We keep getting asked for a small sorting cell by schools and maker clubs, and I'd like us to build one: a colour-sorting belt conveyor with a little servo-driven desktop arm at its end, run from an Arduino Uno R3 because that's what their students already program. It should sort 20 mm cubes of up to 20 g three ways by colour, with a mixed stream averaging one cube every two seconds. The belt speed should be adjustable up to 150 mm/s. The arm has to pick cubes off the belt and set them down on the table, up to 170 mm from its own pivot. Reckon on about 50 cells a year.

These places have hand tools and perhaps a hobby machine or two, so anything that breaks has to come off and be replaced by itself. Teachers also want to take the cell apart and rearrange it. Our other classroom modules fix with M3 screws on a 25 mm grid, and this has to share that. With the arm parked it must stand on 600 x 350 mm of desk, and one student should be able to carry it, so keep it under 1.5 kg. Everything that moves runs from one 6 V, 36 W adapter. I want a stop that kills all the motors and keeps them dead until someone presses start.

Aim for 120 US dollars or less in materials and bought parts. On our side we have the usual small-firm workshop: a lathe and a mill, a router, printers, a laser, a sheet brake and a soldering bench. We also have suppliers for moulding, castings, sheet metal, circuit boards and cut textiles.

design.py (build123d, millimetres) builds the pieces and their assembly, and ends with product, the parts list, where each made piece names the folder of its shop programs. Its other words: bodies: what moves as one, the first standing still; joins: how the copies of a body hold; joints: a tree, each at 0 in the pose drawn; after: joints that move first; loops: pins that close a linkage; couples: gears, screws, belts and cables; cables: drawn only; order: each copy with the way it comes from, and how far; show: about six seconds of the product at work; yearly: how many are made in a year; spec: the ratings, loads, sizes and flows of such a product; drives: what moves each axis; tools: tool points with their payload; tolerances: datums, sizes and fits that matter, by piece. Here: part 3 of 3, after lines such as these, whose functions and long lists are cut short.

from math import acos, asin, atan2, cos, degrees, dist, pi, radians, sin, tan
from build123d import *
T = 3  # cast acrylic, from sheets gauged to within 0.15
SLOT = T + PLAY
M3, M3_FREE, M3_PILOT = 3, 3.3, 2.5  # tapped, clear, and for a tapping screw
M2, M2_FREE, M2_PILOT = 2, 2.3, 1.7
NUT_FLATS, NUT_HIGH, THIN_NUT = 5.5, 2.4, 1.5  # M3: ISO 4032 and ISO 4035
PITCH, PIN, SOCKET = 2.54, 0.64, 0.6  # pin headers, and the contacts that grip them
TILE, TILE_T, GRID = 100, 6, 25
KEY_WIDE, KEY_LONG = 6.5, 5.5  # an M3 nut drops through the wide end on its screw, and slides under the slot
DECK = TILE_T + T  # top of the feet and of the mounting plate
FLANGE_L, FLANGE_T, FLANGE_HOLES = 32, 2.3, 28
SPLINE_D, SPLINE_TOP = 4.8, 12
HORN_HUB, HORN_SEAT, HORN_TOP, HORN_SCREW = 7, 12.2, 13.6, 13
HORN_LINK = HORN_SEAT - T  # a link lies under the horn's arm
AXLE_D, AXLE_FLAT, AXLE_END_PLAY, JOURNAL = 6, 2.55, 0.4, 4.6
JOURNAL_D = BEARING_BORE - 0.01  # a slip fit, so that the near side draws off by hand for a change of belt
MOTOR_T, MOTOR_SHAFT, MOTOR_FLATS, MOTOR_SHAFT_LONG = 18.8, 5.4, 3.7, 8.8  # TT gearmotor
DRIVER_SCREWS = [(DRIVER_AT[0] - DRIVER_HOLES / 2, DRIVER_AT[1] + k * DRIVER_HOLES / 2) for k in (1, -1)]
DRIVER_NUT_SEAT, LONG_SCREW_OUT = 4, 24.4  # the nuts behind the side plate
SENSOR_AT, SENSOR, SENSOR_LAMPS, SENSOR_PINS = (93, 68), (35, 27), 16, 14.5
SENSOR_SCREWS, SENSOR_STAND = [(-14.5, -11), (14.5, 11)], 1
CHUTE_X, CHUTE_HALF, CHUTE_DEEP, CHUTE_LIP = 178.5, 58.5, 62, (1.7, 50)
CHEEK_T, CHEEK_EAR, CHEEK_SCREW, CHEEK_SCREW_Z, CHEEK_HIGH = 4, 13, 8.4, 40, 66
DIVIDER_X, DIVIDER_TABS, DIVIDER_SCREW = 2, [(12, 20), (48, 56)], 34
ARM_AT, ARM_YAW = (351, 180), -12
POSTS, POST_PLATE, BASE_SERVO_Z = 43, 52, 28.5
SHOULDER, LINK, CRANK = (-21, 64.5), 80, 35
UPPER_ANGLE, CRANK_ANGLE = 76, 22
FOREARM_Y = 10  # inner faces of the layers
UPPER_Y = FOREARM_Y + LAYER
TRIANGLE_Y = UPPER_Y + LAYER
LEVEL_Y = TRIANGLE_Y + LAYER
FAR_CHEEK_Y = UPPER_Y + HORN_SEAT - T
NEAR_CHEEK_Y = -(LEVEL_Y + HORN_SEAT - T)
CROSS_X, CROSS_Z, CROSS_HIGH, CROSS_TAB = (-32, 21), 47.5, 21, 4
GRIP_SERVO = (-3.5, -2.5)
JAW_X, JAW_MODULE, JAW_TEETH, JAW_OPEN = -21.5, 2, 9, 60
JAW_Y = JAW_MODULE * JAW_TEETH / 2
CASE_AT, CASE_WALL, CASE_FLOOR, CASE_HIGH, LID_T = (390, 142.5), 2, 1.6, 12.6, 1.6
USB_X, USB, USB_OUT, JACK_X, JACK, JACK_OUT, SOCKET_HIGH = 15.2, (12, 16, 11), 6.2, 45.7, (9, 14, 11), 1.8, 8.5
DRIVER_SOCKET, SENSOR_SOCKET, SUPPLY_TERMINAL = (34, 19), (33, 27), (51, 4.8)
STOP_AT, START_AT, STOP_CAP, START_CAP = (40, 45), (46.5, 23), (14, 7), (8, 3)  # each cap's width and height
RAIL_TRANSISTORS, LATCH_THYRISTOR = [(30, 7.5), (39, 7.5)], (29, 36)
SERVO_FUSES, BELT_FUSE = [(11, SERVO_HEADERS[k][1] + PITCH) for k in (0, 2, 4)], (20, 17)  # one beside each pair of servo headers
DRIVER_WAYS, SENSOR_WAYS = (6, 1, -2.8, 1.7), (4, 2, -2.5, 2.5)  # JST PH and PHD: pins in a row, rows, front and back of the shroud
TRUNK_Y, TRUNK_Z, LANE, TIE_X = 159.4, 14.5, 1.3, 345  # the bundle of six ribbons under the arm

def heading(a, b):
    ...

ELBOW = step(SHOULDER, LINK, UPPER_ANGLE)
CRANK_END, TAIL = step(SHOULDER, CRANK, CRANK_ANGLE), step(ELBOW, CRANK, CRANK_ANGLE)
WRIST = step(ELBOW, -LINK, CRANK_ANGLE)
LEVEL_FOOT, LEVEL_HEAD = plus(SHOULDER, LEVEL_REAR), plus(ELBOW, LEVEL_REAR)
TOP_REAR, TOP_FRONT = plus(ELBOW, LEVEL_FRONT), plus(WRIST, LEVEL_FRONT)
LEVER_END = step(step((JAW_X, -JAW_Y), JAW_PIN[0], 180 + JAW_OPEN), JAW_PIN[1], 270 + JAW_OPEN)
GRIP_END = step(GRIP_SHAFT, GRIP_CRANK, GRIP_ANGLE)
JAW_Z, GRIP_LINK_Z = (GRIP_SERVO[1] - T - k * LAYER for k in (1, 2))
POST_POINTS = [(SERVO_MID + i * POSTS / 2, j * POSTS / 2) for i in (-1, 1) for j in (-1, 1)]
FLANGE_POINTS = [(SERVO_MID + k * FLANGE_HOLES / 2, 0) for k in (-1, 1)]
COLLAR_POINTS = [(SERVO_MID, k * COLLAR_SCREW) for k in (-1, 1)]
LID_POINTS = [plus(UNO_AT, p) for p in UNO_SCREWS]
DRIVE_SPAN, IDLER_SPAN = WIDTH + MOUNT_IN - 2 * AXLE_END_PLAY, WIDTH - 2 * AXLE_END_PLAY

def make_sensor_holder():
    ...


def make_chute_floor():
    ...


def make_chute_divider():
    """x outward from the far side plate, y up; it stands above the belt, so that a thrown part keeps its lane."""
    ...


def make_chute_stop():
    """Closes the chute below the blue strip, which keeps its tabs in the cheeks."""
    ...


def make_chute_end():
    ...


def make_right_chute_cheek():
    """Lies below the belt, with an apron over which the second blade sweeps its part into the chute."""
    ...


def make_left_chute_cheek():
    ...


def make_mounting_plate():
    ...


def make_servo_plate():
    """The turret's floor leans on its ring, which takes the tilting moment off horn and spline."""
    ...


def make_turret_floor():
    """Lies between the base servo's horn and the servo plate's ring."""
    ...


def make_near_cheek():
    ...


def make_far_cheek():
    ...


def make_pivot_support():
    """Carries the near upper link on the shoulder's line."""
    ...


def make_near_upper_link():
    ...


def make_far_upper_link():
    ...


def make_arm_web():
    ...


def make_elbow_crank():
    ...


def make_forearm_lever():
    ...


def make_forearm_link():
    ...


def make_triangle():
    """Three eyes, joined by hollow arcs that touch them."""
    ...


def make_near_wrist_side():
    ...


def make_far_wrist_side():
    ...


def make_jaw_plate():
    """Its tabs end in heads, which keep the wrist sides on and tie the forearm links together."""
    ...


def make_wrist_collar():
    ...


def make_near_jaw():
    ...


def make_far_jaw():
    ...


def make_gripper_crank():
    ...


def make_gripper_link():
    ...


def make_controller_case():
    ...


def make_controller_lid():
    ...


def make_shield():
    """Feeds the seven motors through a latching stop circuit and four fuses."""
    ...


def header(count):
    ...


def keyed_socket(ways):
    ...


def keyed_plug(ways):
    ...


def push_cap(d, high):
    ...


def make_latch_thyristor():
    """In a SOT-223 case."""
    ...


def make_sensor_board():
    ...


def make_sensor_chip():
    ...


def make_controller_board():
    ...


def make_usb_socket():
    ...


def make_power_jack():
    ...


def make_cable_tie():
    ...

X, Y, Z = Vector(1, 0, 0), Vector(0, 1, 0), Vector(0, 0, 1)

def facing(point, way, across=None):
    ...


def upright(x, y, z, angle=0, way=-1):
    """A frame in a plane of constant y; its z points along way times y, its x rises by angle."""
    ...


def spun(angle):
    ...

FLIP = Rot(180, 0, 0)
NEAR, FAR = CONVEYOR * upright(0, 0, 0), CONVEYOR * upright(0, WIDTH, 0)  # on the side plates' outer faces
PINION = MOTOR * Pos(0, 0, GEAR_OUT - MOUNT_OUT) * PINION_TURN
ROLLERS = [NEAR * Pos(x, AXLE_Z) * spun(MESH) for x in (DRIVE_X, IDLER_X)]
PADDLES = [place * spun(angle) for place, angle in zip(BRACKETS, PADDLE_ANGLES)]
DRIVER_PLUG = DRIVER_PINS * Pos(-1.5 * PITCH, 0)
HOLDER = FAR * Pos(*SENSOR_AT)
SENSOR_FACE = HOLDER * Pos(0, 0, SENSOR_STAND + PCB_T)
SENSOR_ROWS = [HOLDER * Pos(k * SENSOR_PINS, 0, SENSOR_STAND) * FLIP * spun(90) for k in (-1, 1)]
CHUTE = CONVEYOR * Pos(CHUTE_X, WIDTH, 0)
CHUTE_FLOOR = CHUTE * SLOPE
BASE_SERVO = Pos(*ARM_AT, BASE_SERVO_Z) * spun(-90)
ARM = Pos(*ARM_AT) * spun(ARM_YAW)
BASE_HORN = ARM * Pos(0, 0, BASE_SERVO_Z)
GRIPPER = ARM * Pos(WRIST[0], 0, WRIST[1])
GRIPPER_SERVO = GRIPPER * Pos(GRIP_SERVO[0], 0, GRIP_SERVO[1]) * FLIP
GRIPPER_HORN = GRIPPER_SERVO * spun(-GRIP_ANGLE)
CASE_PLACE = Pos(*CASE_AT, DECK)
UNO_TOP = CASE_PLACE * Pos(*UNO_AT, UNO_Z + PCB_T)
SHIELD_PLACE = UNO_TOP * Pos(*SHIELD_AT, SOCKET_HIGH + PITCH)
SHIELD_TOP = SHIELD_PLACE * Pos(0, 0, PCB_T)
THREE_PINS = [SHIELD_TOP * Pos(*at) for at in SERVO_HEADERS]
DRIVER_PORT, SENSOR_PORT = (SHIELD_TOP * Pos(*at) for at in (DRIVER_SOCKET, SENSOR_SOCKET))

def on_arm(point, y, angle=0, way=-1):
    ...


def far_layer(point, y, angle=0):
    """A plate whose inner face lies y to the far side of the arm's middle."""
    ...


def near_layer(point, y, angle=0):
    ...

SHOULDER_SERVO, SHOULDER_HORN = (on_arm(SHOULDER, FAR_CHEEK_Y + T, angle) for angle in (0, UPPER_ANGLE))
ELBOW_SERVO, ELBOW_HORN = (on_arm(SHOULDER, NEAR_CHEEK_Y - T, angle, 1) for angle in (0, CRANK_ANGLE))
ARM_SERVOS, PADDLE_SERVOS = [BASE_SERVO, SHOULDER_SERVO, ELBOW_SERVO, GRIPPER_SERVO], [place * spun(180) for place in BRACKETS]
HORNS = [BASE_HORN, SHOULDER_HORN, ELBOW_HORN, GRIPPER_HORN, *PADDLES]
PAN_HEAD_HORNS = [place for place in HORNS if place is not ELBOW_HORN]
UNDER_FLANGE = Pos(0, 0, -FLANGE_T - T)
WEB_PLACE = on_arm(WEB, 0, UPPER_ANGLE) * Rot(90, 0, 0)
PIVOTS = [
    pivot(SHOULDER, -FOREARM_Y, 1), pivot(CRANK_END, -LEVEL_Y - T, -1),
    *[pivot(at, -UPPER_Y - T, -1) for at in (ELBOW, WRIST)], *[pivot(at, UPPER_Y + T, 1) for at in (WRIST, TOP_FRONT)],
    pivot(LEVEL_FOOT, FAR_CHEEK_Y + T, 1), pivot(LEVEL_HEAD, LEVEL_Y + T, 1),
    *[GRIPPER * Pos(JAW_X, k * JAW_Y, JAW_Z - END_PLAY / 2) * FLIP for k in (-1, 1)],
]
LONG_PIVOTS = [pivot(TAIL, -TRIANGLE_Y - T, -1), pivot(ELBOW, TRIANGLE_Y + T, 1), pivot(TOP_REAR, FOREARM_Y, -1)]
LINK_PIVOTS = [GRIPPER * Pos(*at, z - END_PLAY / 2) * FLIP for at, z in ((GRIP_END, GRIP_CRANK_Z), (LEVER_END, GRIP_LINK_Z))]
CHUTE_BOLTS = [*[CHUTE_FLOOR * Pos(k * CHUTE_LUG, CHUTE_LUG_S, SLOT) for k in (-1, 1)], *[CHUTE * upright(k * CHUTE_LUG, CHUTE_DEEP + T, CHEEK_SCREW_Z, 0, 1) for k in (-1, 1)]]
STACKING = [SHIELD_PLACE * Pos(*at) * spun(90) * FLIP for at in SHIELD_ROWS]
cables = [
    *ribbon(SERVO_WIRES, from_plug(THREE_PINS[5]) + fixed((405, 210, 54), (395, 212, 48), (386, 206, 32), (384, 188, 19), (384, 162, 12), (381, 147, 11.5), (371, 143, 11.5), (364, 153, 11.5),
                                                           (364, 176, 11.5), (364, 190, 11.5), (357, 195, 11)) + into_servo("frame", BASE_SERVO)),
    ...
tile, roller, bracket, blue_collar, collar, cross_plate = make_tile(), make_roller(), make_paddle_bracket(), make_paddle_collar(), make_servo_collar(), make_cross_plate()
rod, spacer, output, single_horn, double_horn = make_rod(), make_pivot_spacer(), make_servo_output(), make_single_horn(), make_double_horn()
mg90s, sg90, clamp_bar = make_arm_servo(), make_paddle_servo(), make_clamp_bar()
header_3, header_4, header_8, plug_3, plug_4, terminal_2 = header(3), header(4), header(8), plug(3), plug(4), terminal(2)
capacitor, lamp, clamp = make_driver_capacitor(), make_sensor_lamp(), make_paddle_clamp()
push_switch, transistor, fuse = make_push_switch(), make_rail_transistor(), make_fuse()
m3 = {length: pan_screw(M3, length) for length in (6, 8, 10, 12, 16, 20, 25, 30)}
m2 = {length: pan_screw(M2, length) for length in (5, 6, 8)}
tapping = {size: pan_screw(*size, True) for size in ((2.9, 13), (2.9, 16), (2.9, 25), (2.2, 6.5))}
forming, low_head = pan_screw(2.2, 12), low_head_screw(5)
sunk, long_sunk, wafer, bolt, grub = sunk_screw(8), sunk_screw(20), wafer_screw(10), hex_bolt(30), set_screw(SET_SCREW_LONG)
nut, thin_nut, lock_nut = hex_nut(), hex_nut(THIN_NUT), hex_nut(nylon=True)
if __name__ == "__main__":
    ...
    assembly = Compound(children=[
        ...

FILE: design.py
        NEAR * Pos(*DRIVER_SCREWS[1], -T - NUT_HIGH) * nut,  # Driver nut-2
        NEAR * Pos(*DRIVER_SCREWS[0], -T - DRIVER_NUT_SEAT - NUT_HIGH) * spun(90) * nut,  # Driver nut-3
        HOLDER * make_sensor_holder(),  # Sensor holder-1
        SENSOR_FACE * make_sensor_board(),  # Sensor board-1
        SENSOR_FACE * make_sensor_chip(),  # Sensor chip-1
        *[SENSOR_FACE * Pos(i * SENSOR_LAMPS / 2, j * SENSOR_LAMPS / 2) * lamp for i in (-1, 1) for j in (-1, 1)],  # Sensor lamp
        *[place * header_4 for place in SENSOR_ROWS],  # Sensor header
        *[SENSOR_FACE * Pos(*at) * tapping[2.2, 6.5] for at in SENSOR_SCREWS],  # Sensor screw
        CHUTE_FLOOR * Pos(0, 0, -T) * make_chute_floor(),  # Chute floor-1
        CHUTE * facing((DIVIDER_X - T / 2, 0, 0), X, Y) * make_chute_divider(),  # Chute divider-1
        CHUTE * upright(0, CHUTE_DEEP, 0) * make_chute_stop(),  # Chute stop-1
        CHUTE * upright(0, CHUTE_DEEP + T, 0) * make_chute_end(),  # Chute end-1
        CHUTE * Pos(CHUTE_HALF, 0) * make_right_chute_cheek(),  # Right chute cheek-1
        CHUTE * Pos(-CHUTE_HALF, 0) * make_left_chute_cheek(),  # Left chute cheek-1
        *[place * m3[10] for place in CHUTE_BOLTS],  # Chute screw
        *[place * Pos(0, 0, -grip - NUT_HIGH) * nut for place, grip in zip(CHUTE_BOLTS, (T + SLOT, T + SLOT, T + CHEEK_T, T + CHEEK_T))],  # Chute nut
        Pos(0, 0, TILE_T) * make_mounting_plate(),  # Mounting plate-1
        BASE_SERVO * make_servo_plate(),  # Servo plate-1
        *[BASE_SERVO * Pos(*at, T) * m3[25] for at in POST_POINTS],  # Post screw
        *[BASE_SERVO * Pos(*at, z) * nut for z in (-NUT_HIGH, DECK - BASE_SERVO_Z) for at in POST_POINTS],  # Post nut
        *[place * mg90s for place in ARM_SERVOS],  # Arm servo
        *[place * output for place in HORNS[:4]],  # Arm servo output
        *[place * UNDER_FLANGE * collar for place in ARM_SERVOS[:3]],  # Servo collar
        *[place * UNDER_FLANGE * Pos(*at) * FLIP * m3[8] for place in ARM_SERVOS[1:3] for at in COLLAR_POINTS],  # Collar screw
        *[BASE_SERVO * UNDER_FLANGE * Pos(*at) * FLIP * tapping[2.9, 13] for at in COLLAR_POINTS],  # Base collar screw
        *[place * double_horn for place in (BASE_HORN, PADDLES[0])],  # Double horn
        *[place * single_horn for place in (SHOULDER_HORN, ELBOW_HORN, GRIPPER_HORN, PADDLES[1])],  # Single horn
        *[place * Pos(0, 0, HORN_TOP) * m2[6] for place in PAN_HEAD_HORNS],  # Spline screw
        *[place * Pos(HORN_SCREW, 0, HORN_TOP) * m2[5] for place in (*PAN_HEAD_HORNS, BASE_HORN * spun(180))],  # Horn screw
        *[ELBOW_HORN * Pos(x, 0, HORN_TOP) * low_head for x in (0, HORN_SCREW)],  # Crank screw
        BASE_HORN * Pos(0, 0, HORN_LINK) * make_turret_floor(),  # Turret floor-1
        on_arm((0, 0), NEAR_CHEEK_Y) * make_near_cheek(),  # Near cheek-1
        far_layer((0, 0), FAR_CHEEK_Y) * make_far_cheek(),  # Far cheek-1
        *[ARM * facing((x - T / 2, 0, 0), X, Y) * cross_plate for x in CROSS_X],  # Cross plate
        near_layer((0, 0), FOREARM_Y) * make_pivot_support(),  # Pivot support-1
        near_layer(SHOULDER, UPPER_Y, UPPER_ANGLE) * make_near_upper_link(),  # Near upper link-1
        far_layer(SHOULDER, UPPER_Y, UPPER_ANGLE) * make_far_upper_link(),  # Far upper link-1
        WEB_PLACE * Pos(0, 0, -T / 2) * make_arm_web(),  # Arm web-1
        near_layer(SHOULDER, LEVEL_Y, CRANK_ANGLE) * make_elbow_crank(),  # Elbow crank-1
        near_layer(CRANK_END, TRIANGLE_Y, UPPER_ANGLE) * rod,  # Rod-1
        far_layer(LEVEL_FOOT, LEVEL_Y, UPPER_ANGLE) * rod,  # Rod-2
        far_layer(TOP_FRONT, FOREARM_Y, CRANK_ANGLE) * rod,  # Rod-3
        near_layer(ELBOW, FOREARM_Y, CRANK_ANGLE) * make_forearm_lever(),  # Forearm lever-1
        far_layer(ELBOW, FOREARM_Y, CRANK_ANGLE) * make_forearm_link(),  # Forearm link-1
        far_layer(ELBOW, TRIANGLE_Y) * make_triangle(),  # Triangle-1
        near_layer(TAIL, UPPER_Y) * spacer,  # Pivot spacer-1
        far_layer(TOP_REAR, UPPER_Y) * spacer,  # Pivot spacer-2
        *[place * m3[6] for place in PIVOTS],  # Pivot screw
        *[place * m3[10] for place in LONG_PIVOTS],  # Long pivot screw
        near_layer(WRIST, UPPER_Y) * make_near_wrist_side(),  # Near wrist side-1
        far_layer(WRIST, UPPER_Y) * make_far_wrist_side(),  # Far wrist side-1
        GRIPPER * Pos(0, 0, GRIP_SERVO[1] - T) * make_jaw_plate(),  # Jaw plate-1
        GRIPPER * Pos(0, 0, GRIP_SERVO[1] + FLANGE_T) * make_wrist_collar(),  # Wrist collar-1
        *[GRIPPER_SERVO * UNDER_FLANGE * Pos(*at) * FLIP * m2[8] for at in FLANGE_POINTS],  # Wrist screw
        GRIPPER * Pos(JAW_X, -JAW_Y, JAW_Z) * spun(180 + JAW_OPEN) * make_near_jaw(),  # Near jaw-1
        GRIPPER * Pos(JAW_X, JAW_Y, JAW_Z) * spun(180 - JAW_OPEN) * make_far_jaw(),  # Far jaw-1
        GRIPPER_HORN * Pos(0, 0, HORN_LINK) * make_gripper_crank(),  # Gripper crank-1
        GRIPPER * Pos(*GRIP_END, GRIP_LINK_Z) * spun(heading(GRIP_END, LEVER_END)) * make_gripper_link(),  # Gripper link-1
        *[place * m2[6] for place in LINK_PIVOTS],  # Link screw
        CASE_PLACE * make_controller_case(),  # Controller case-1
        CASE_PLACE * Pos(0, 0, CASE_HIGH) * make_controller_lid(),  # Controller lid-1
        *[CASE_PLACE * Pos(*at, CASE_HIGH + LID_T) * long_sunk for at in LID_POINTS],  # Lid screw
        *[CASE_PLACE * Pos(*at, -T - NUT_HIGH) * nut for at in LID_POINTS],  # Lid nut
        UNO_TOP * make_controller_board(),  # Controller board-1
        UNO_TOP * Pos(USB_X, -USB_OUT) * make_usb_socket(),  # USB socket-1

        UNO_TOP * Pos(JACK_X, -JACK_OUT) * make_power_jack(),  # Power jack-1
        SHIELD_PLACE * make_shield(),  # Shield-1
        *[place * header_8 for place in STACKING[:3]],  # Stacking header
        STACKING[3] * header(6),  # Short stacking header-1
        *[place * header_3 for place in THREE_PINS],  # Three-pin header
        DRIVER_PORT * keyed_socket(DRIVER_WAYS),  # Driver socket-1
        SENSOR_PORT * keyed_socket(SENSOR_WAYS),  # Sensor socket-1
        SHIELD_TOP * Pos(*SUPPLY_TERMINAL) * terminal_2,  # Supply terminal-1
        SHIELD_TOP * Pos(*STOP_AT) * push_switch,  # Stop switch-1
        SHIELD_TOP * Pos(*STOP_AT) * push_cap(*STOP_CAP),  # Stop cap-1
        SHIELD_TOP * Pos(*START_AT) * push_switch,  # Start switch-1
        SHIELD_TOP * Pos(*START_AT) * push_cap(*START_CAP),  # Start cap-1
        *[SHIELD_TOP * Pos(*at) * transistor for at in RAIL_TRANSISTORS],  # Rail transistor
        SHIELD_TOP * Pos(*LATCH_THYRISTOR) * make_latch_thyristor(),  # Latch thyristor-1
        *[SHIELD_TOP * Pos(*at) * fuse for at in SERVO_FUSES],  # Servo fuse
        SHIELD_TOP * Pos(*BELT_FUSE) * fuse,  # Belt fuse-1
        *[place * Pos(0, 0, PITCH) * plug_3 for place in THREE_PINS + [DRIVER_PLUG]],  # Three-pin plug
        *[place * Pos(0, 0, PITCH) * plug_4 for place in SENSOR_ROWS],  # Four-pin plug
        DRIVER_PORT * keyed_plug(DRIVER_WAYS),  # Driver plug-1
        SENSOR_PORT * keyed_plug(SENSOR_WAYS),  # Sensor plug-1
        Pos(TIE_X, TRUNK_Y, TRUNK_Z) * make_cable_tie(),  # Cable tie-1
    ])


def copies(name, *numbers):
    return [f"{name}-{k}" for k in numbers]


def span(name, last, first=1):
    return copies(name, *range(first, last + 1))


def made(names, material, finish):
    return {name: {"folder": name.lower().replace(" ", "_").replace("-", "_"), "material": material, "finish": finish} for name in names}


def unit(name, parts):
    return {part: {"bought": name, "finish": finish, "grams": grams} for part, (finish, grams) in parts.items()}


def hinge(name, on, moves, place, limits=None):
    return {"name": name, "type": "hinge", "on": on, "moves": moves, "at": point_of(place), "axis": way_of(place), **({"range": limits} if limits else {})}


def loop(first, second, place):
    return {"between": [first, second], "at": point_of(place), "axis": way_of(place)}


def put(what, way, travel=30):
    return {"put": [what] if isinstance(what, str) else what, "from": list(way), "travel": travel}


def group(name, first, *steps):
    return {"group": name, "steps": [{"put": [first] if isinstance(first, str) else first}, *steps]}


def tapped(z0, z1):
    return [{"male": False, "d": M2, "pitch": 0.4, "from": [0, 0, z0], "to": [0, 0, z1]}]


def point_of(place, *at):
    return list((place * Pos(*at or (0, 0, 0))).position)


def way_of(place, way=Z):
    return list((place * Pos(way)).position - place.position)


def arm_servo(k):
    return [f"Arm servo-{k}", f"Arm servo output-{k}"]


def pins(kind, *numbers):
    return copies(f"{kind} screw", *numbers)


def pin_in(kind, way, *numbers):
    return put(pins(kind, *numbers), way)


def keyed_in(what):
    """A module is lowered with its nuts into the keyholes' wide ends, and pushed home."""
    return {"put": [what], "path": [[0, -KEY_LONG, 0], [0, 0, 60]]}


def roller_set(k):
    return copies("Roller", k) + copies("Roller nut", k) + copies("Set screw", k)


def bearing(k):
    return [f"Bearing outer ring-{k}", f"Bearing inner ring-{k}"]


BACK, ACROSS = Vector(way_of(ARM, X)), Vector(way_of(ARM, Y))
CHUTE_UP, WEB_UP = Vector(way_of(CHUTE_FLOOR)), Vector(way_of(WEB_PLACE))
BLACK, BLUE, ORANGE, CHARCOAL = "#0e0e0e plastic", "#14148c plastic", "#f4601e plastic", "#222326 plastic"
DRIVER_PARTS = ["Driver board-1", "Driver heat sink-1", "Driver chip-1", "Driver chip tab-1", "Driver chip leads-1", "Driver supply terminal-1",
                *span("Driver capacitor", 2), *span("Driver motor terminal", 2), "Driver header-1"]
SENSOR_PARTS = ["Sensor board-1", "Sensor chip-1", *span("Sensor lamp", 4), *span("Sensor header", 2)]
SHIELD_PINS = [*span("Stacking header", 3), "Short stacking header-1"]
SHIELD_SOCKETS = [*span("Three-pin header", 6), "Driver socket-1", "Sensor socket-1", "Supply terminal-1"]
SHIELD_POWER = ["Stop switch-1", "Start switch-1", *span("Rail transistor", 2), "Latch thyristor-1", *span("Servo fuse", 3), "Belt fuse-1"]
PIVOT_SCREWS = [*span("Pivot screw", 10), *span("Long pivot screw", 3), *span("Link screw", 2)]
PIVOT_SEATS = ["Near upper link-1", "Rod-1", "Forearm lever-1", "Forearm lever-1", "Forearm link-1", "Rod-3", "Rod-2", "Triangle-1", "Jaw plate-1", "Jaw plate-1",
               "Forearm lever-1", "Forearm link-1", "Triangle-1", "Gripper link-1", "Near jaw-1"]
SERVO_DRIVE = {"rated": 0.09, "peak": 0.18, "speed": 500, "brake": False}
PADDLE_DRIVE = {"rated": 0.08, "peak": 0.16, "speed": 500, "brake": False}

pieces = {
    **made(["Tile", "Drive foot", "Idler foot", "Roller", "Sensor holder", "Right chute cheek", "Left chute cheek", "Controller case", "Controller lid",
            "Servo plate", "Clamp bar"], "PLA", CHARCOAL),
    **made(["Bearing block", "Take-up guide", "Take-up slider", "Far take-up guide", "Far take-up slider", "Motor mount", "Roller gear", "Motor pinion", "Paddle bracket"], "PETG", ORANGE),
    **made(["Near side plate", "Far side plate", "Slider bed", "Paddle clamp", "Lower blade", "Blade hub", "Upper blade", "Chute floor", "Chute divider", "Chute stop",
            "Mounting plate", "Servo collar", "Turret floor", "Near cheek", "Far cheek", "Cross plate", "Pivot support", "Near upper link", "Far upper link",
            "Arm web", "Elbow crank", "Rod", "Forearm lever", "Forearm link", "Triangle", "Pivot spacer", "Near wrist side", "Far wrist side", "Jaw plate", "Wrist collar",
            "Near jaw", "Far jaw", "Gripper crank"], "acrylic", BLACK),
    **made(["Paddle collar", "Chute end"], "acrylic", BLUE),
    **made(["Gripper link"], "acrylic", "#0f46a0 plastic"),
    **made(["Drive axle", "Idler axle"], "stainless steel 303", "stainless steel"),
    **made(["Belt"], "fabric", "#14171b fabric"),
    **made(["Shield"], "FR4", "#123c8c plastic"),
    **unit("MG90S metal-geared micro servo with potentiometer, 320:1, 6 V, 0.18 N m", {"Arm servo": ("#2a2029 plastic", 12), "Arm servo output": ("brass", 1)}),
    **unit("SG90 micro servo with potentiometer, 6 V, 0.16 N m", {"Paddle servo": ("#1c2040 plastic", 8.5), "Paddle servo output": ("white plastic", 0.5)}),
    **unit("one-armed servo horn, 20 teeth", {"Single horn": (CHARCOAL, 0.3)}),
    **unit("two-armed servo horn, 20 teeth", {"Double horn": (CHARCOAL, 0.4)}),
    **unit("TT DC gear motor 48:1, 6 V, 200 rpm, 0.08 N m, with 100 nF suppression capacitor",
           {"Gearmotor": ("#f5c52a plastic", 12), "Gearmotor can": ("zinc steel", 16), "Gearmotor shaft": ("white plastic", 1)}),
    **unit("L298N dual H-bridge motor driver module, 2 A",
           {"Driver board": ("#9a1c20 plastic", 7), "Driver heat sink": ("black paint", 9), "Driver chip": (BLACK, 2), "Driver chip tab": ("zinc steel", 2),
            "Driver chip leads": ("zinc steel", 0.2), "Driver capacitor": ("aluminium", 0.8), "Driver motor terminal": ("#1668c0 plastic", 1.2),
            "Driver supply terminal": ("#1668c0 plastic", 1.8), "Driver header": (BLACK, 0.2)}),
    **unit("TCS3200 colour sensor module, 5 V", {"Sensor board": ("#0c0e16 plastic", 3), "Sensor chip": ("#9a9ca0 plastic", 0.1), "Sensor lamp": ("#d8dee8 plastic", 0.3), "Sensor header": (BLACK, 0.2)}),
    **unit("Arduino Uno R3, 5 V by USB", {"Controller board": ("#0d5c8c plastic", 20), "USB socket": ("zinc steel", 3.5), "Power jack": (BLACK, 1.5)}),
    **unit("pin header 1x8, 2.54 mm", {"Stacking header": (BLACK, 0.5)}),
    **unit("pin header 1x6, 2.54 mm", {"Short stacking header": (BLACK, 0.4)}),
    **unit("pin header 1x3, 2.54 mm, 3 A", {"Three-pin header": (BLACK, 0.2)}),
    **unit("shrouded polarised header 1x6, 2 mm, 2 A (JST PH type)", {"Driver socket": (BLACK, 0.4)}),
    **unit("shrouded polarised header 2x4, 2 mm (JST PHD type)", {"Sensor socket": (BLACK, 0.4)}),
    **unit("polarised crimp plug 1x6, 2 mm, 2 A (JST PH type)", {"Driver plug": (BLACK, 0.4)}),
    **unit("polarised crimp plug 2x4, 2 mm (JST PHD type)", {"Sensor plug": (BLACK, 0.5)}),
    **unit("crimp plug 1x3, 2.54 mm, 3 A", {"Three-pin plug": (BLACK, 0.4)}),
    **unit("crimp plug 1x4, 2.54 mm", {"Four-pin plug": (BLACK, 0.5)}),
    **unit("screw terminal, 2 poles, 5 mm, 10 A", {"Supply terminal": ("#1668c0 plastic", 1.2)}),
    **unit("momentary push switch 8.5 x 8.5, changeover, with red 14 mm cap", {"Stop switch": (BLACK, 1.2), "Stop cap": ("#d01818 plastic", 0.8)}),
    **unit("momentary push switch 8.5 x 8.5, changeover, with green 8 mm cap", {"Start switch": (BLACK, 1.2), "Start cap": ("#1f9a3c plastic", 0.2)}),
    **unit("P-channel MOSFET 30 V, 12 milliohm at 4.5 V, DPAK", {"Rail transistor": (BLACK, 0.3)}),
    **unit("thyristor 0.8 A, 0.2 mA gate, 5 mA holding current, SOT-223", {"Latch thyristor": (BLACK, 0.1)}),
    **unit("resettable fuse 1812, holds 1.5 A, trips at 3 A", {"Servo fuse": ("#2c6e3a plastic", 0.1)}),
    **unit("resettable fuse 1812, holds 1 A", {"Belt fuse": ("#2c6e3a plastic", 0.1)}),
    **unit("nylon cable tie 2.5 x 100, trimmed", {"Cable tie": (BLACK, 0.2)}),
    **unit("nylon spacer 3.2 x 5.6 x 8", {"Driver spacer": (BLACK, 0.2)}),
    **unit("nylon spacer 3.2 x 5.6 x 3", {"Blade spacer": (BLACK, 0.1)}),
    "Block screw": {"bought": "wafer-head tapping screw 3x10, head 6 x 1", "finish": "zinc steel", "material": "steel",
                    "threads": [{"male": True, "d": M3, "pitch": -1.2, "from": [0, 0, 0], "to": [0, 0, -10]}]},
    "Paddle servo screw": {"bought": "pan-head thread-forming screw for plastics 2.2x12, blunt", "finish": "zinc steel", "material": "steel",
                           "threads": [{"male": True, "d": 2.2, "pitch": -1, "from": [0, 0, 0], "to": [0, 0, -12]}]},
    "Crank screw": {"bought": "wafer-head machine screw M2x5, head 4 x 0.6", "finish": "zinc steel", "material": "steel",
                    "threads": [{"male": True, "d": M2, "pitch": 0.4, "from": [0, 0, 0], "to": [0, 0, -5]}]},
    **{name: {"bought": size} for size, names in {
        "BEARING 695": ["Bearing outer ring", "Bearing inner ring"],
        "ISO7045 M2x5": ["Horn screw"], "ISO7045 M2x6": ["Spline screw", "Pinion screw", "Link screw"], "ISO7045 M2x8": ["Wrist screw"],
        "ISO7045 M3x6": ["Tile screw", "Pivot screw"], "ISO7045 M3x8": ["Deck screw", "Collar screw"],
        "ISO7045 M3x10": ["Frame screw", "Chute screw", "Long pivot screw"], "ISO7045 M3x12": ["Blade screw"], "ISO7045 M3x20": ["Driver screw"],
        "ISO7045 M3x16": ["Coupling screw"], "ISO10642 M3x20": ["Lid screw"], "ISO7045 M3x25": ["Post screw", "Long coupling screw"],
        "ISO7045 M3x30": ["Long driver screw"], "ISO4017 M3x30": ["Take-up screw"], "ISO10642 M3x8": ["Foot screw"],
        "TAPPING 2.9x25": ["Motor screw"], "TAPPING 2.9x16": ["Bracket screw"], "TAPPING 2.9x13": ["Base collar screw"],
        "TAPPING 2.2x6.5": ["Sensor screw"],
        "ISO4032 M3": ["Lug nut", "Frame nut", "Foot nut", "Roller nut", "Driver nut", "Chute nut", "Post nut", "Lid nut", "Deck nut"], "ISO10511 M3": ["Thrust nut"],
        "ISO4035 M3": ["Tile nut", "Blade nut"], "ISO4026 M3x10": ["Set screw"],
    }.items() for name in names},
}
for name in ("Arm servo output", "Paddle servo output"):
    pieces[name]["threads"] = tapped(SPLINE_TOP, SPLINE_TOP - 5.5)
pieces["Gearmotor shaft"]["threads"] = tapped(-MOTOR_SHAFT_LONG, 5.5 - MOTOR_SHAFT_LONG)

order = [
    {"put": ["Tile-1"]}, put(copies("Tile nut", 1, 4), -Z),
    *[group(f"tile {k}", f"Tile-{k}", put(copies("Tile nut", *nuts), -Z)) for k, nuts in ((2, (3, 5)), (3, (2,)), (4, (6,)))],
    put("@tile 2", Z), put("@tile 3", Z), put("@tile 4", Z), put("Tile-5", Z), put(span("Tile screw", 6, 2), Z), put("Tile-6", Z),

    # Conveyor, built up lying on its far side plate, so that the bed's nuts rest in their slots
    group("drive", "Motor mount-1",
          put(bearing(2), -Y), put(["Gearmotor-1", "Gearmotor can-1", "Gearmotor shaft-1"], Y), put(span("Motor screw", 2), Y),
          put("Motor pinion-1", -Y), put("Pinion screw-1", -Y)),
    *[group(f"{side} take-up", f"{prefix} slider-1",
            put(bearing(k + 2), -out), put(copies("Lug nut", k, k + 2), out), put(f"Coupling screw-{k}", -X), put(f"{prefix} guide-1", -X),
            put(f"Thrust nut-{k}", out), put(f"Take-up screw-{k}", -X, 40))
      for k, side, prefix, out in ((1, "near", "Take-up", -Y), (2, "far", "Far take-up", Y))],
    group("sensor", "Sensor holder-1", put(SENSOR_PARTS, -Y), put(span("Sensor screw", 2), -Y)),
    group("divider", "Chute divider-1", put("Frame nut-5", X)),
    group("chute", "Chute floor-1",
          put("@divider", CHUTE_UP), put("Frame screw-5", -CHUTE_UP), put("Right chute cheek-1", X), put("Left chute cheek-1", -X),
          put(span("Chute screw", 2), CHUTE_UP), put(span("Chute nut", 2), -CHUTE_UP),
          put("Chute stop-1", Y), put("Chute end-1", Y), put(span("Chute screw", 4, 3), Y), put(span("Chute nut", 4, 3), -Y, 8)),
    group("bearing block", "Bearing block-1", put(bearing(1), Y), put("Lug nut-5", -Y), put("Long coupling screw-1", X)),
    *[group(f"paddle unit {k}", f"Paddle bracket-{k}",
            put([f"Paddle servo-{k}", f"Paddle servo output-{k}"], -Z), put(f"Paddle collar-{k}", -Z), put(f"Paddle clamp-{k}", -Z),
            put(span("Paddle servo screw", 2 * k, 2 * k - 1), -Z)) for k in (1, 2)],
    group("near side", "Near side plate-1",
          put("@bearing block", -Y), put("@near take-up", -Y), put(span("Block screw", 5), Y),
          put("@paddle unit 1", -Y), put("@paddle unit 2", -Y), put(span("Clamp bar", 2), Y), put(span("Bracket screw", 4), -Y)),
    *[group(f"{name.lower()} roller", f"Roller-{k}", put(f"Roller nut-{k}", Y), put(f"{name} axle-1", Y, 110), put(f"Set screw-{k}", way_of(ROLLERS[0], X)))
      for k, name in ((1, "Drive"), (2, "Idler"))],
    group("bed", "Slider bed-1", put([*span("Frame nut", 4), "Driver nut-3"], Z)),
    group("conveyor", "Far side plate-1",
          put("@sensor", Y), put("@drive", Y), put("@far take-up", Y), put("@chute", Y), put(span("Block screw", 17, 6), -Y),
          put("Roller gear-1", way_of(ROLLERS[0], -X), 45),
          put("@drive roller", -Y), put("@idler roller", -Y), put("@bed", -Y), put(span("Frame screw", 4, 3), Y),
          put("Belt-1", -Y, 100), put("@near side", -Y), put(span("Frame screw", 2), -Y),
          put(span("Driver spacer", 2), -Y), put(DRIVER_PARTS, -Y), put("Driver screw-1", -Y),
          put("Driver nut-1", -Y), put("Long driver screw-1", -Y, 45), put("Driver nut-2", Y, 8),
          put(copies("Foot nut", 1, 3), Y, 8), put(copies("Foot nut", 2, 4), -Y, 8), put("Drive foot-1", -Z), put("Idler foot-1", -Z), put(span("Foot screw", 4), -Z),
          put(span("Deck screw", 3), Z, 8), put(span("Deck nut", 3), -Z)),
    keyed_in("@conveyor"),
    group("lower paddle", "Lower blade-1", put("Double horn-2", Z), put("Horn screw-4", Z)),
    group("upper paddle", "Blade hub-1", put("Single horn-4", Z), put("Horn screw-5", Z), put(span("Blade spacer", 2), Z), put("Upper blade-1", Z), put(span("Blade screw", 2), Z),
          put(span("Blade nut", 2), -Z)),
    put("@lower paddle", Z), put("@upper paddle", Z), put(copies("Spline screw", 4, 5), Z),

    # Controller and arm, from the base out
    group("arm base", "Mounting plate-1",
          put("Controller case-1", Z), put(["Controller board-1", "USB socket-1", "Power jack-1"], Z), put("Controller lid-1", Z), put(span("Lid screw", 2), Z), put(span("Lid nut", 2), -Z),
          put(span("Deck screw", 6, 4), Z), put(span("Deck nut", 6, 4), -Z)),
    keyed_in("@arm base"), put("Tile screw-1", Z),
    group("base servo", "Servo plate-1",
          put(arm_servo(1), -Z), put("Servo collar-1", -Z), put(span("Base collar screw", 2), -Z), put(span("Post screw", 4), Z), put(span("Post nut", 4), -Z), put(span("Post nut", 8, 5), -Z)),
    put("@base servo", Z),  # each post is turned into the plate with its nuts slack, and these are drawn tight afterwards
    group("floor", "Turret floor-1", put("Double horn-1", Z), put(copies("Horn screw", 1, 6), Z)),
    put("@floor", Z), put("Spline screw-1", Z),
    group("support", "Pivot support-1",
          put("Near upper link-1", -ACROSS), pin_in("Pivot", ACROSS, 1), put("Cross plate-1", -BACK), put("Cross plate-2", BACK),
          put(copies("Frame nut", 6, 8), -BACK), put(copies("Frame nut", 7, 9), BACK),
          put("Arm web-1", ACROSS), put(span("Frame nut", 11, 10), WEB_UP), put("Frame screw-10", -ACROSS)),
    put("@support", Z, 40),
    group("shoulder link", "Far upper link-1", put("Single horn-1", -ACROSS), put("Horn screw-2", -ACROSS)),
    group("far cheek", "Far cheek-1",
          put(arm_servo(2), ACROSS), put("Servo collar-2", ACROSS), put(span("Collar screw", 2), ACROSS),
          put("@shoulder link", -ACROSS), put("Spline screw-2", -ACROSS), put("Rod-2", -ACROSS), pin_in("Pivot", ACROSS, 7)),
    put("@far cheek", ACROSS), put(copies("Frame screw", 8, 9, 11), ACROSS),
    group("crank", "Elbow crank-1", put("Single horn-2", ACROSS), put("Crank screw-2", ACROSS), put("Rod-1", ACROSS), pin_in("Pivot", -ACROSS, 2)),
    group("near cheek", "Near cheek-1",
          put(arm_servo(3), -ACROSS), put("Servo collar-3", -ACROSS), put(span("Collar screw", 4, 3), -ACROSS), put("@crank", ACROSS), put("Crank screw-1", ACROSS)),
    put("@near cheek", -ACROSS), put(copies("Frame screw", 6, 7), -ACROSS),
    put("Forearm lever-1", Z), pin_in("Pivot", -ACROSS, 3), put("Pivot spacer-1", Z), pin_in("Long pivot", -ACROSS, 1),
    group("levelling", "Triangle-1", put("Pivot spacer-2", -ACROSS), put("Rod-3", -ACROSS), pin_in("Long pivot", -ACROSS, 3)),
    put("Forearm link-1", Z), put("@levelling", Z), pin_in("Long pivot", ACROSS, 2), pin_in("Pivot", ACROSS, 8),
    group("gripper crank", "Gripper crank-1", put("Single horn-3", -Z), put("Horn screw-3", -Z), put("Gripper link-1", Z), pin_in("Link", -Z, 1)),
    group("gripper", "Wrist collar-1",
          put(arm_servo(4), -Z), put("Near wrist side-1", -ACROSS), put("Far wrist side-1", ACROSS), put("Jaw plate-1", -Z), put(span("Wrist screw", 2), Z),
          put("Near jaw-1", -Z), put("Far jaw-1", -Z), pin_in("Pivot", -Z, 9, 10), put("@gripper crank", -Z), put("Spline screw-3", -Z), pin_in("Link", -Z, 2)),
    put("@gripper", -BACK, 40), pin_in("Pivot", -ACROSS, 4), pin_in("Pivot", ACROSS, 5, 6),

    # Shield and plugs; each lead is threaded through its collar and the side plates' windows as its unit goes in
    group("shield", "Shield-1", put(SHIELD_PINS, -Z), put([*SHIELD_POWER, "Stop cap-1", "Start cap-1"], Z), put(SHIELD_SOCKETS, Z)),
    put("@shield", Z), put([*span("Three-pin plug", 6), "Driver plug-1", "Sensor plug-1"], Z), put("Three-pin plug-7", -Y), put(span("Four-pin plug", 2), Y),
    {"put": ["Cable tie-1"], "in_place": "tied"},
]

product = {
    "name": "Colour-sorting conveyor with desktop robot arm",
    "yearly": 50,
    "pieces": pieces,
    "bodies": {
        "frame": [],
        "pinion": ["Motor pinion-1", "Gearmotor shaft-1", "Pinion screw-1"],
        "drive roller": [*roller_set(1), "Drive axle-1", "Roller gear-1", *span("Bearing inner ring", 2)],
        "idler roller": [*roller_set(2), "Idler axle-1", *span("Bearing inner ring", 4, 3)],
        "lower paddle": ["Lower blade-1", "Paddle servo output-1", "Double horn-2", "Spline screw-4", "Horn screw-4"],
        "upper paddle": ["Upper blade-1", "Blade hub-1", "Paddle servo output-2", "Single horn-4", "Spline screw-5", "Horn screw-5", *span("Blade spacer", 2), *span("Blade screw", 2),
                         *span("Blade nut", 2)],
        "turret": ["Turret floor-1", "Near cheek-1", "Far cheek-1", "Pivot support-1", "Arm servo output-1", "Double horn-1", "Spline screw-1", *copies("Horn screw", 1, 6),
                   *span("Cross plate", 2), *span("Frame screw", 9, 6), *span("Frame nut", 9, 6), *span("Arm servo", 3, 2), *span("Servo collar", 3, 2), *span("Collar screw", 4)],
        "upper arm": ["Far upper link-1", "Near upper link-1", "Arm web-1", "Arm servo output-2", "Single horn-1", "Spline screw-2", "Horn screw-2", *pins("Pivot", 1),
                      *span("Frame screw", 11, 10), *span("Frame nut", 11, 10)],
        "crank": ["Elbow crank-1", "Arm servo output-3", "Single horn-2", *span("Crank screw", 2)],
        "drive rod": ["Rod-1", *pins("Pivot", 2)],
        "forearm": ["Forearm lever-1", "Pivot spacer-1", *pins("Long pivot", 1), *pins("Pivot", 3, 4)],
        "far forearm": ["Forearm link-1", *pins("Pivot", 5), *pins("Long pivot", 2)],
        "level rod": ["Rod-2", *pins("Pivot", 7)],
        "triangle": ["Triangle-1", *pins("Pivot", 8), *pins("Long pivot", 3), "Pivot spacer-2"],
        "top rod": ["Rod-3", *pins("Pivot", 6)],
        "wrist": ["Jaw plate-1", "Wrist collar-1", "Near wrist side-1", "Far wrist side-1", "Arm servo-4", *span("Wrist screw", 2), *pins("Pivot", 9, 10)],
        "gripper crank": ["Gripper crank-1", "Arm servo output-4", "Single horn-3", "Spline screw-3", "Horn screw-3"],
        "gripper link": ["Gripper link-1", *pins("Link", 1)],
        "near jaw": ["Near jaw-1", *pins("Link", 2)],
        "far jaw": ["Far jaw-1"],
    },
    "joins": [
        *[[f"Bearing outer ring-{k}", seat, "press"] for k, seat in enumerate(("Bearing block-1", "Motor mount-1", "Take-up slider-1", "Far take-up slider-1"), 1)],
        *[[*pair, "glue"] for pair in zip(PIVOT_SCREWS, PIVOT_SEATS)],  # a thread lock made for plastics, since anaerobic ones craze acrylic
        *[[name, "Shield-1", "solder"] for name in SHIELD_PINS + SHIELD_SOCKETS + SHIELD_POWER],
        # Shield and plugs hold by sprung contacts and pull off by hand
        *[[name, "Controller board-1", "press"] for name in SHIELD_PINS],
        *[[*pair, "press"] for pair in zip(span("Three-pin plug", 7), [*span("Three-pin header", 6), "Driver header-1"])],
        *[[*pair, "press"] for pair in zip(span("Four-pin plug", 2), span("Sensor header", 2))],
        *[[f"{name} plug-1", f"{name} socket-1", "press"] for name in ("Driver", "Sensor")],
    ],
    # The idler's two sliders are settings, drawn with the belt taut: each goes 1.4 in and 6 out, by a spanner on its screw's hexagon head.
    # The thrust nut is a collar that its nylon keeps 0.2 slack on the screw, and the belt's pull locks the thread
    "joints": [
        hinge("belt", "frame", "drive roller", ROLLERS[0] * FLIP),
        hinge("belt motor", "frame", "pinion", PINION),
        hinge("idler", "frame", "idler roller", ROLLERS[1] * FLIP),
        hinge("paddle 1", "frame", "lower paddle", PADDLES[0], [0, 60]),
        hinge("paddle 2", "frame", "upper paddle", PADDLES[1], [-10, 60]),
        hinge("base", "frame", "turret", BASE_HORN, [-90 - ARM_YAW, 90 - ARM_YAW]),
        # Shoulder and elbow limit each other: the controller keeps crank and upper arm 25 to 150 degrees apart
        hinge("shoulder", "turret", "upper arm", on_arm(SHOULDER, 0, 0, 1), [-85, 20]),
        {**hinge("elbow", "turret", "crank", on_arm(SHOULDER, -LEVEL_Y, 0, 1), [-62, 50]), "after": {"shoulder": -38}},
        hinge("crank pin", "crank", "drive rod", on_arm(CRANK_END, -LEVEL_Y, 0, 1)),
        hinge("elbow pivot", "upper arm", "forearm", on_arm(ELBOW, -UPPER_Y, 0, 1)),
        hinge("far elbow pivot", "upper arm", "far forearm", on_arm(ELBOW, UPPER_Y, 0, 1)),
        hinge("triangle pivot", "upper arm", "triangle", on_arm(ELBOW, TRIANGLE_Y, 0, 1)),
        hinge("level rod pivot", "turret", "level rod", on_arm(LEVEL_FOOT, FAR_CHEEK_Y, 0, 1)),
        hinge("top rod pivot", "triangle", "top rod", on_arm(TOP_REAR, UPPER_Y, 0, 1)),
        hinge("wrist pivot", "forearm", "wrist", on_arm(WRIST, -UPPER_Y, 0, 1)),
        hinge("gripper", "wrist", "gripper crank", GRIPPER_HORN, [0, 32]),
        hinge("link pin", "gripper crank", "gripper link", GRIPPER * Pos(*GRIP_END, GRIP_LINK_Z)),
        hinge("near jaw pivot", "wrist", "near jaw", GRIPPER * Pos(JAW_X, -JAW_Y, JAW_Z)),
        hinge("far jaw pivot", "wrist", "far jaw", GRIPPER * Pos(JAW_X, JAW_Y, JAW_Z)),
    ],
    "loops": [
        loop("drive rod", "forearm", on_arm(TAIL, -TRIANGLE_Y)),
        loop("level rod", "triangle", on_arm(LEVEL_HEAD, LEVEL_Y)),
        loop("top rod", "wrist", on_arm(TOP_FRONT, UPPER_Y)),
        loop("far forearm", "wrist", on_arm(WRIST, UPPER_Y)),
        loop("gripper link", "near jaw", GRIPPER * Pos(*LEVER_END, JAW_Z)),
    ],
    "tolerances": {f"{name} axle": {"features": [{"at": [-JOURNAL_D / 2, 0, z], "size": "h7"} for z in (-JOURNAL / 2, long + JOURNAL / 2)]}
                   for name, long in (("Drive", DRIVE_SPAN), ("Idler", IDLER_SPAN))},
    "couples": [
        {"follows": "belt", "drive": "belt motor", "ratio": -1, "between": ["Roller gear-1", "Motor pinion-1"]},
        {"follows": "idler", "drive": "belt", "between": ["Roller-2", "Roller-1"], "belt": "Belt-1"},
        {"follows": "far jaw pivot", "drive": "near jaw pivot", "ratio": -1, "between": ["Far jaw-1", "Near jaw-1"]},
    ],
    "drives": [
        *[{"joint": joint, "by": arm_servo(k), **SERVO_DRIVE} for k, joint in enumerate(("base", "shoulder", "elbow", "gripper"), 1)],
        *[{"joint": f"paddle {k}", "by": [f"Paddle servo-{k}", f"Paddle servo output-{k}"], **PADDLE_DRIVE} for k in (1, 2)],
        {"joint": "belt motor", "by": ["Gearmotor-1", "Gearmotor shaft-1"], "rated": 0.027, "peak": 0.055, "speed": 840, "brake": False},  # at the 4.2 V that the L298N leaves
    ],
    "tools": [{"on": "Near jaw-1", "at": point_of(GRIPPER * Pos(JAW_X, -JAW_Y, JAW_Z) * spun(180 + JAW_OPEN), 30, 1 - JAW_Y, T / 2), "payload_kg": 0.02}],
    # Rails: 6 V 6 A from a current-limited adapter at the shield's terminal, through two MOSFETs back to back, which block reversed leads.
    # All seven motors at stall draw 4 x 0.75 + 2 x 0.65 + 1.05 = 5.35 A. Each pair of servos has a fuse that holds 1.5 A and trips at 3 A, the belt one of 1 A.
    # The MOSFETs' sources are joined, with 330 ohm from there to their gates. A thyristor pulls the gates to ground through the stop switch's
    # closed contact, at (6 - 0.8) / 330 = 16 mA. Stop breaks this path, and the MOSFETs stay off until the start switch fires the thyristor
    # through 1 kilohm. From its gate to its cathode, 1 kilohm and 100 nF keep the stop's reclosing contact from firing it.
    # A0 senses the rail through a divider: while it is down
    # the program sends no pulses, and after a start it brings the servos home one by one.
    # 5 V 0.5 A from the Uno's USB socket to the colour sensor and the driver's logic. One ground. Adapter and USB lead are the user's
    # Base, shoulder, elbow, gripper, paddle 1 and paddle 2: each servo has its own amplifier and potentiometer, and a three-wire lead.
    # Belt motor: two wires from the L298N's output B; the driver takes 6 V, ground and 5 V by three wires, and ENB, IN4, IN3 from D11 to D13 (the shield's ENA, IN1, IN2) by three more.
    # All six share one keyed plug at the shield. The driver's regulator and ENB jumpers are taken off.
    # Colour sensor: two four-wire ribbons from one keyed plug, with S3, S2 and OUT on D8 to D10; the shield sets its scaling to 20%.
    "cables": cables,
    "order": order,
    "show": [
        {"move": {"belt motor": -120, "paddle 1": 54}, "seconds": 0.3},
        {"move": {"belt motor": -400, "paddle 1": 0, "base": 38}, "seconds": 0.7},
        {"move": {"belt motor": -520, "paddle 2": 60, "base": 55}, "seconds": 0.3},
        {"move": {"belt motor": -800, "paddle 2": 0, "base": 77, "shoulder": -10, "elbow": -12}, "seconds": 0.7},
        {"move": {"shoulder": -29, "elbow": -38}, "seconds": 0.6},
        {"move": {"gripper": 22}, "seconds": 0.3},
        {"move": {"shoulder": -10, "elbow": -5}, "seconds": 0.5},
        {"move": {"base": -18, "shoulder": -30}, "seconds": 0.9},
        {"move": {"shoulder": -78, "elbow": -53}, "seconds": 0.7},
        {"move": {"gripper": 0}, "seconds": 0.3},
        {"move": {"shoulder": -30, "elbow": -5}, "seconds": 0.5},
        {"move": {"base": 0, "shoulder": 0, "elbow": 0}, "seconds": 0.5},
    ],
    "spec": {"grams": 1100, "volts": 6, "watts": 36},
}
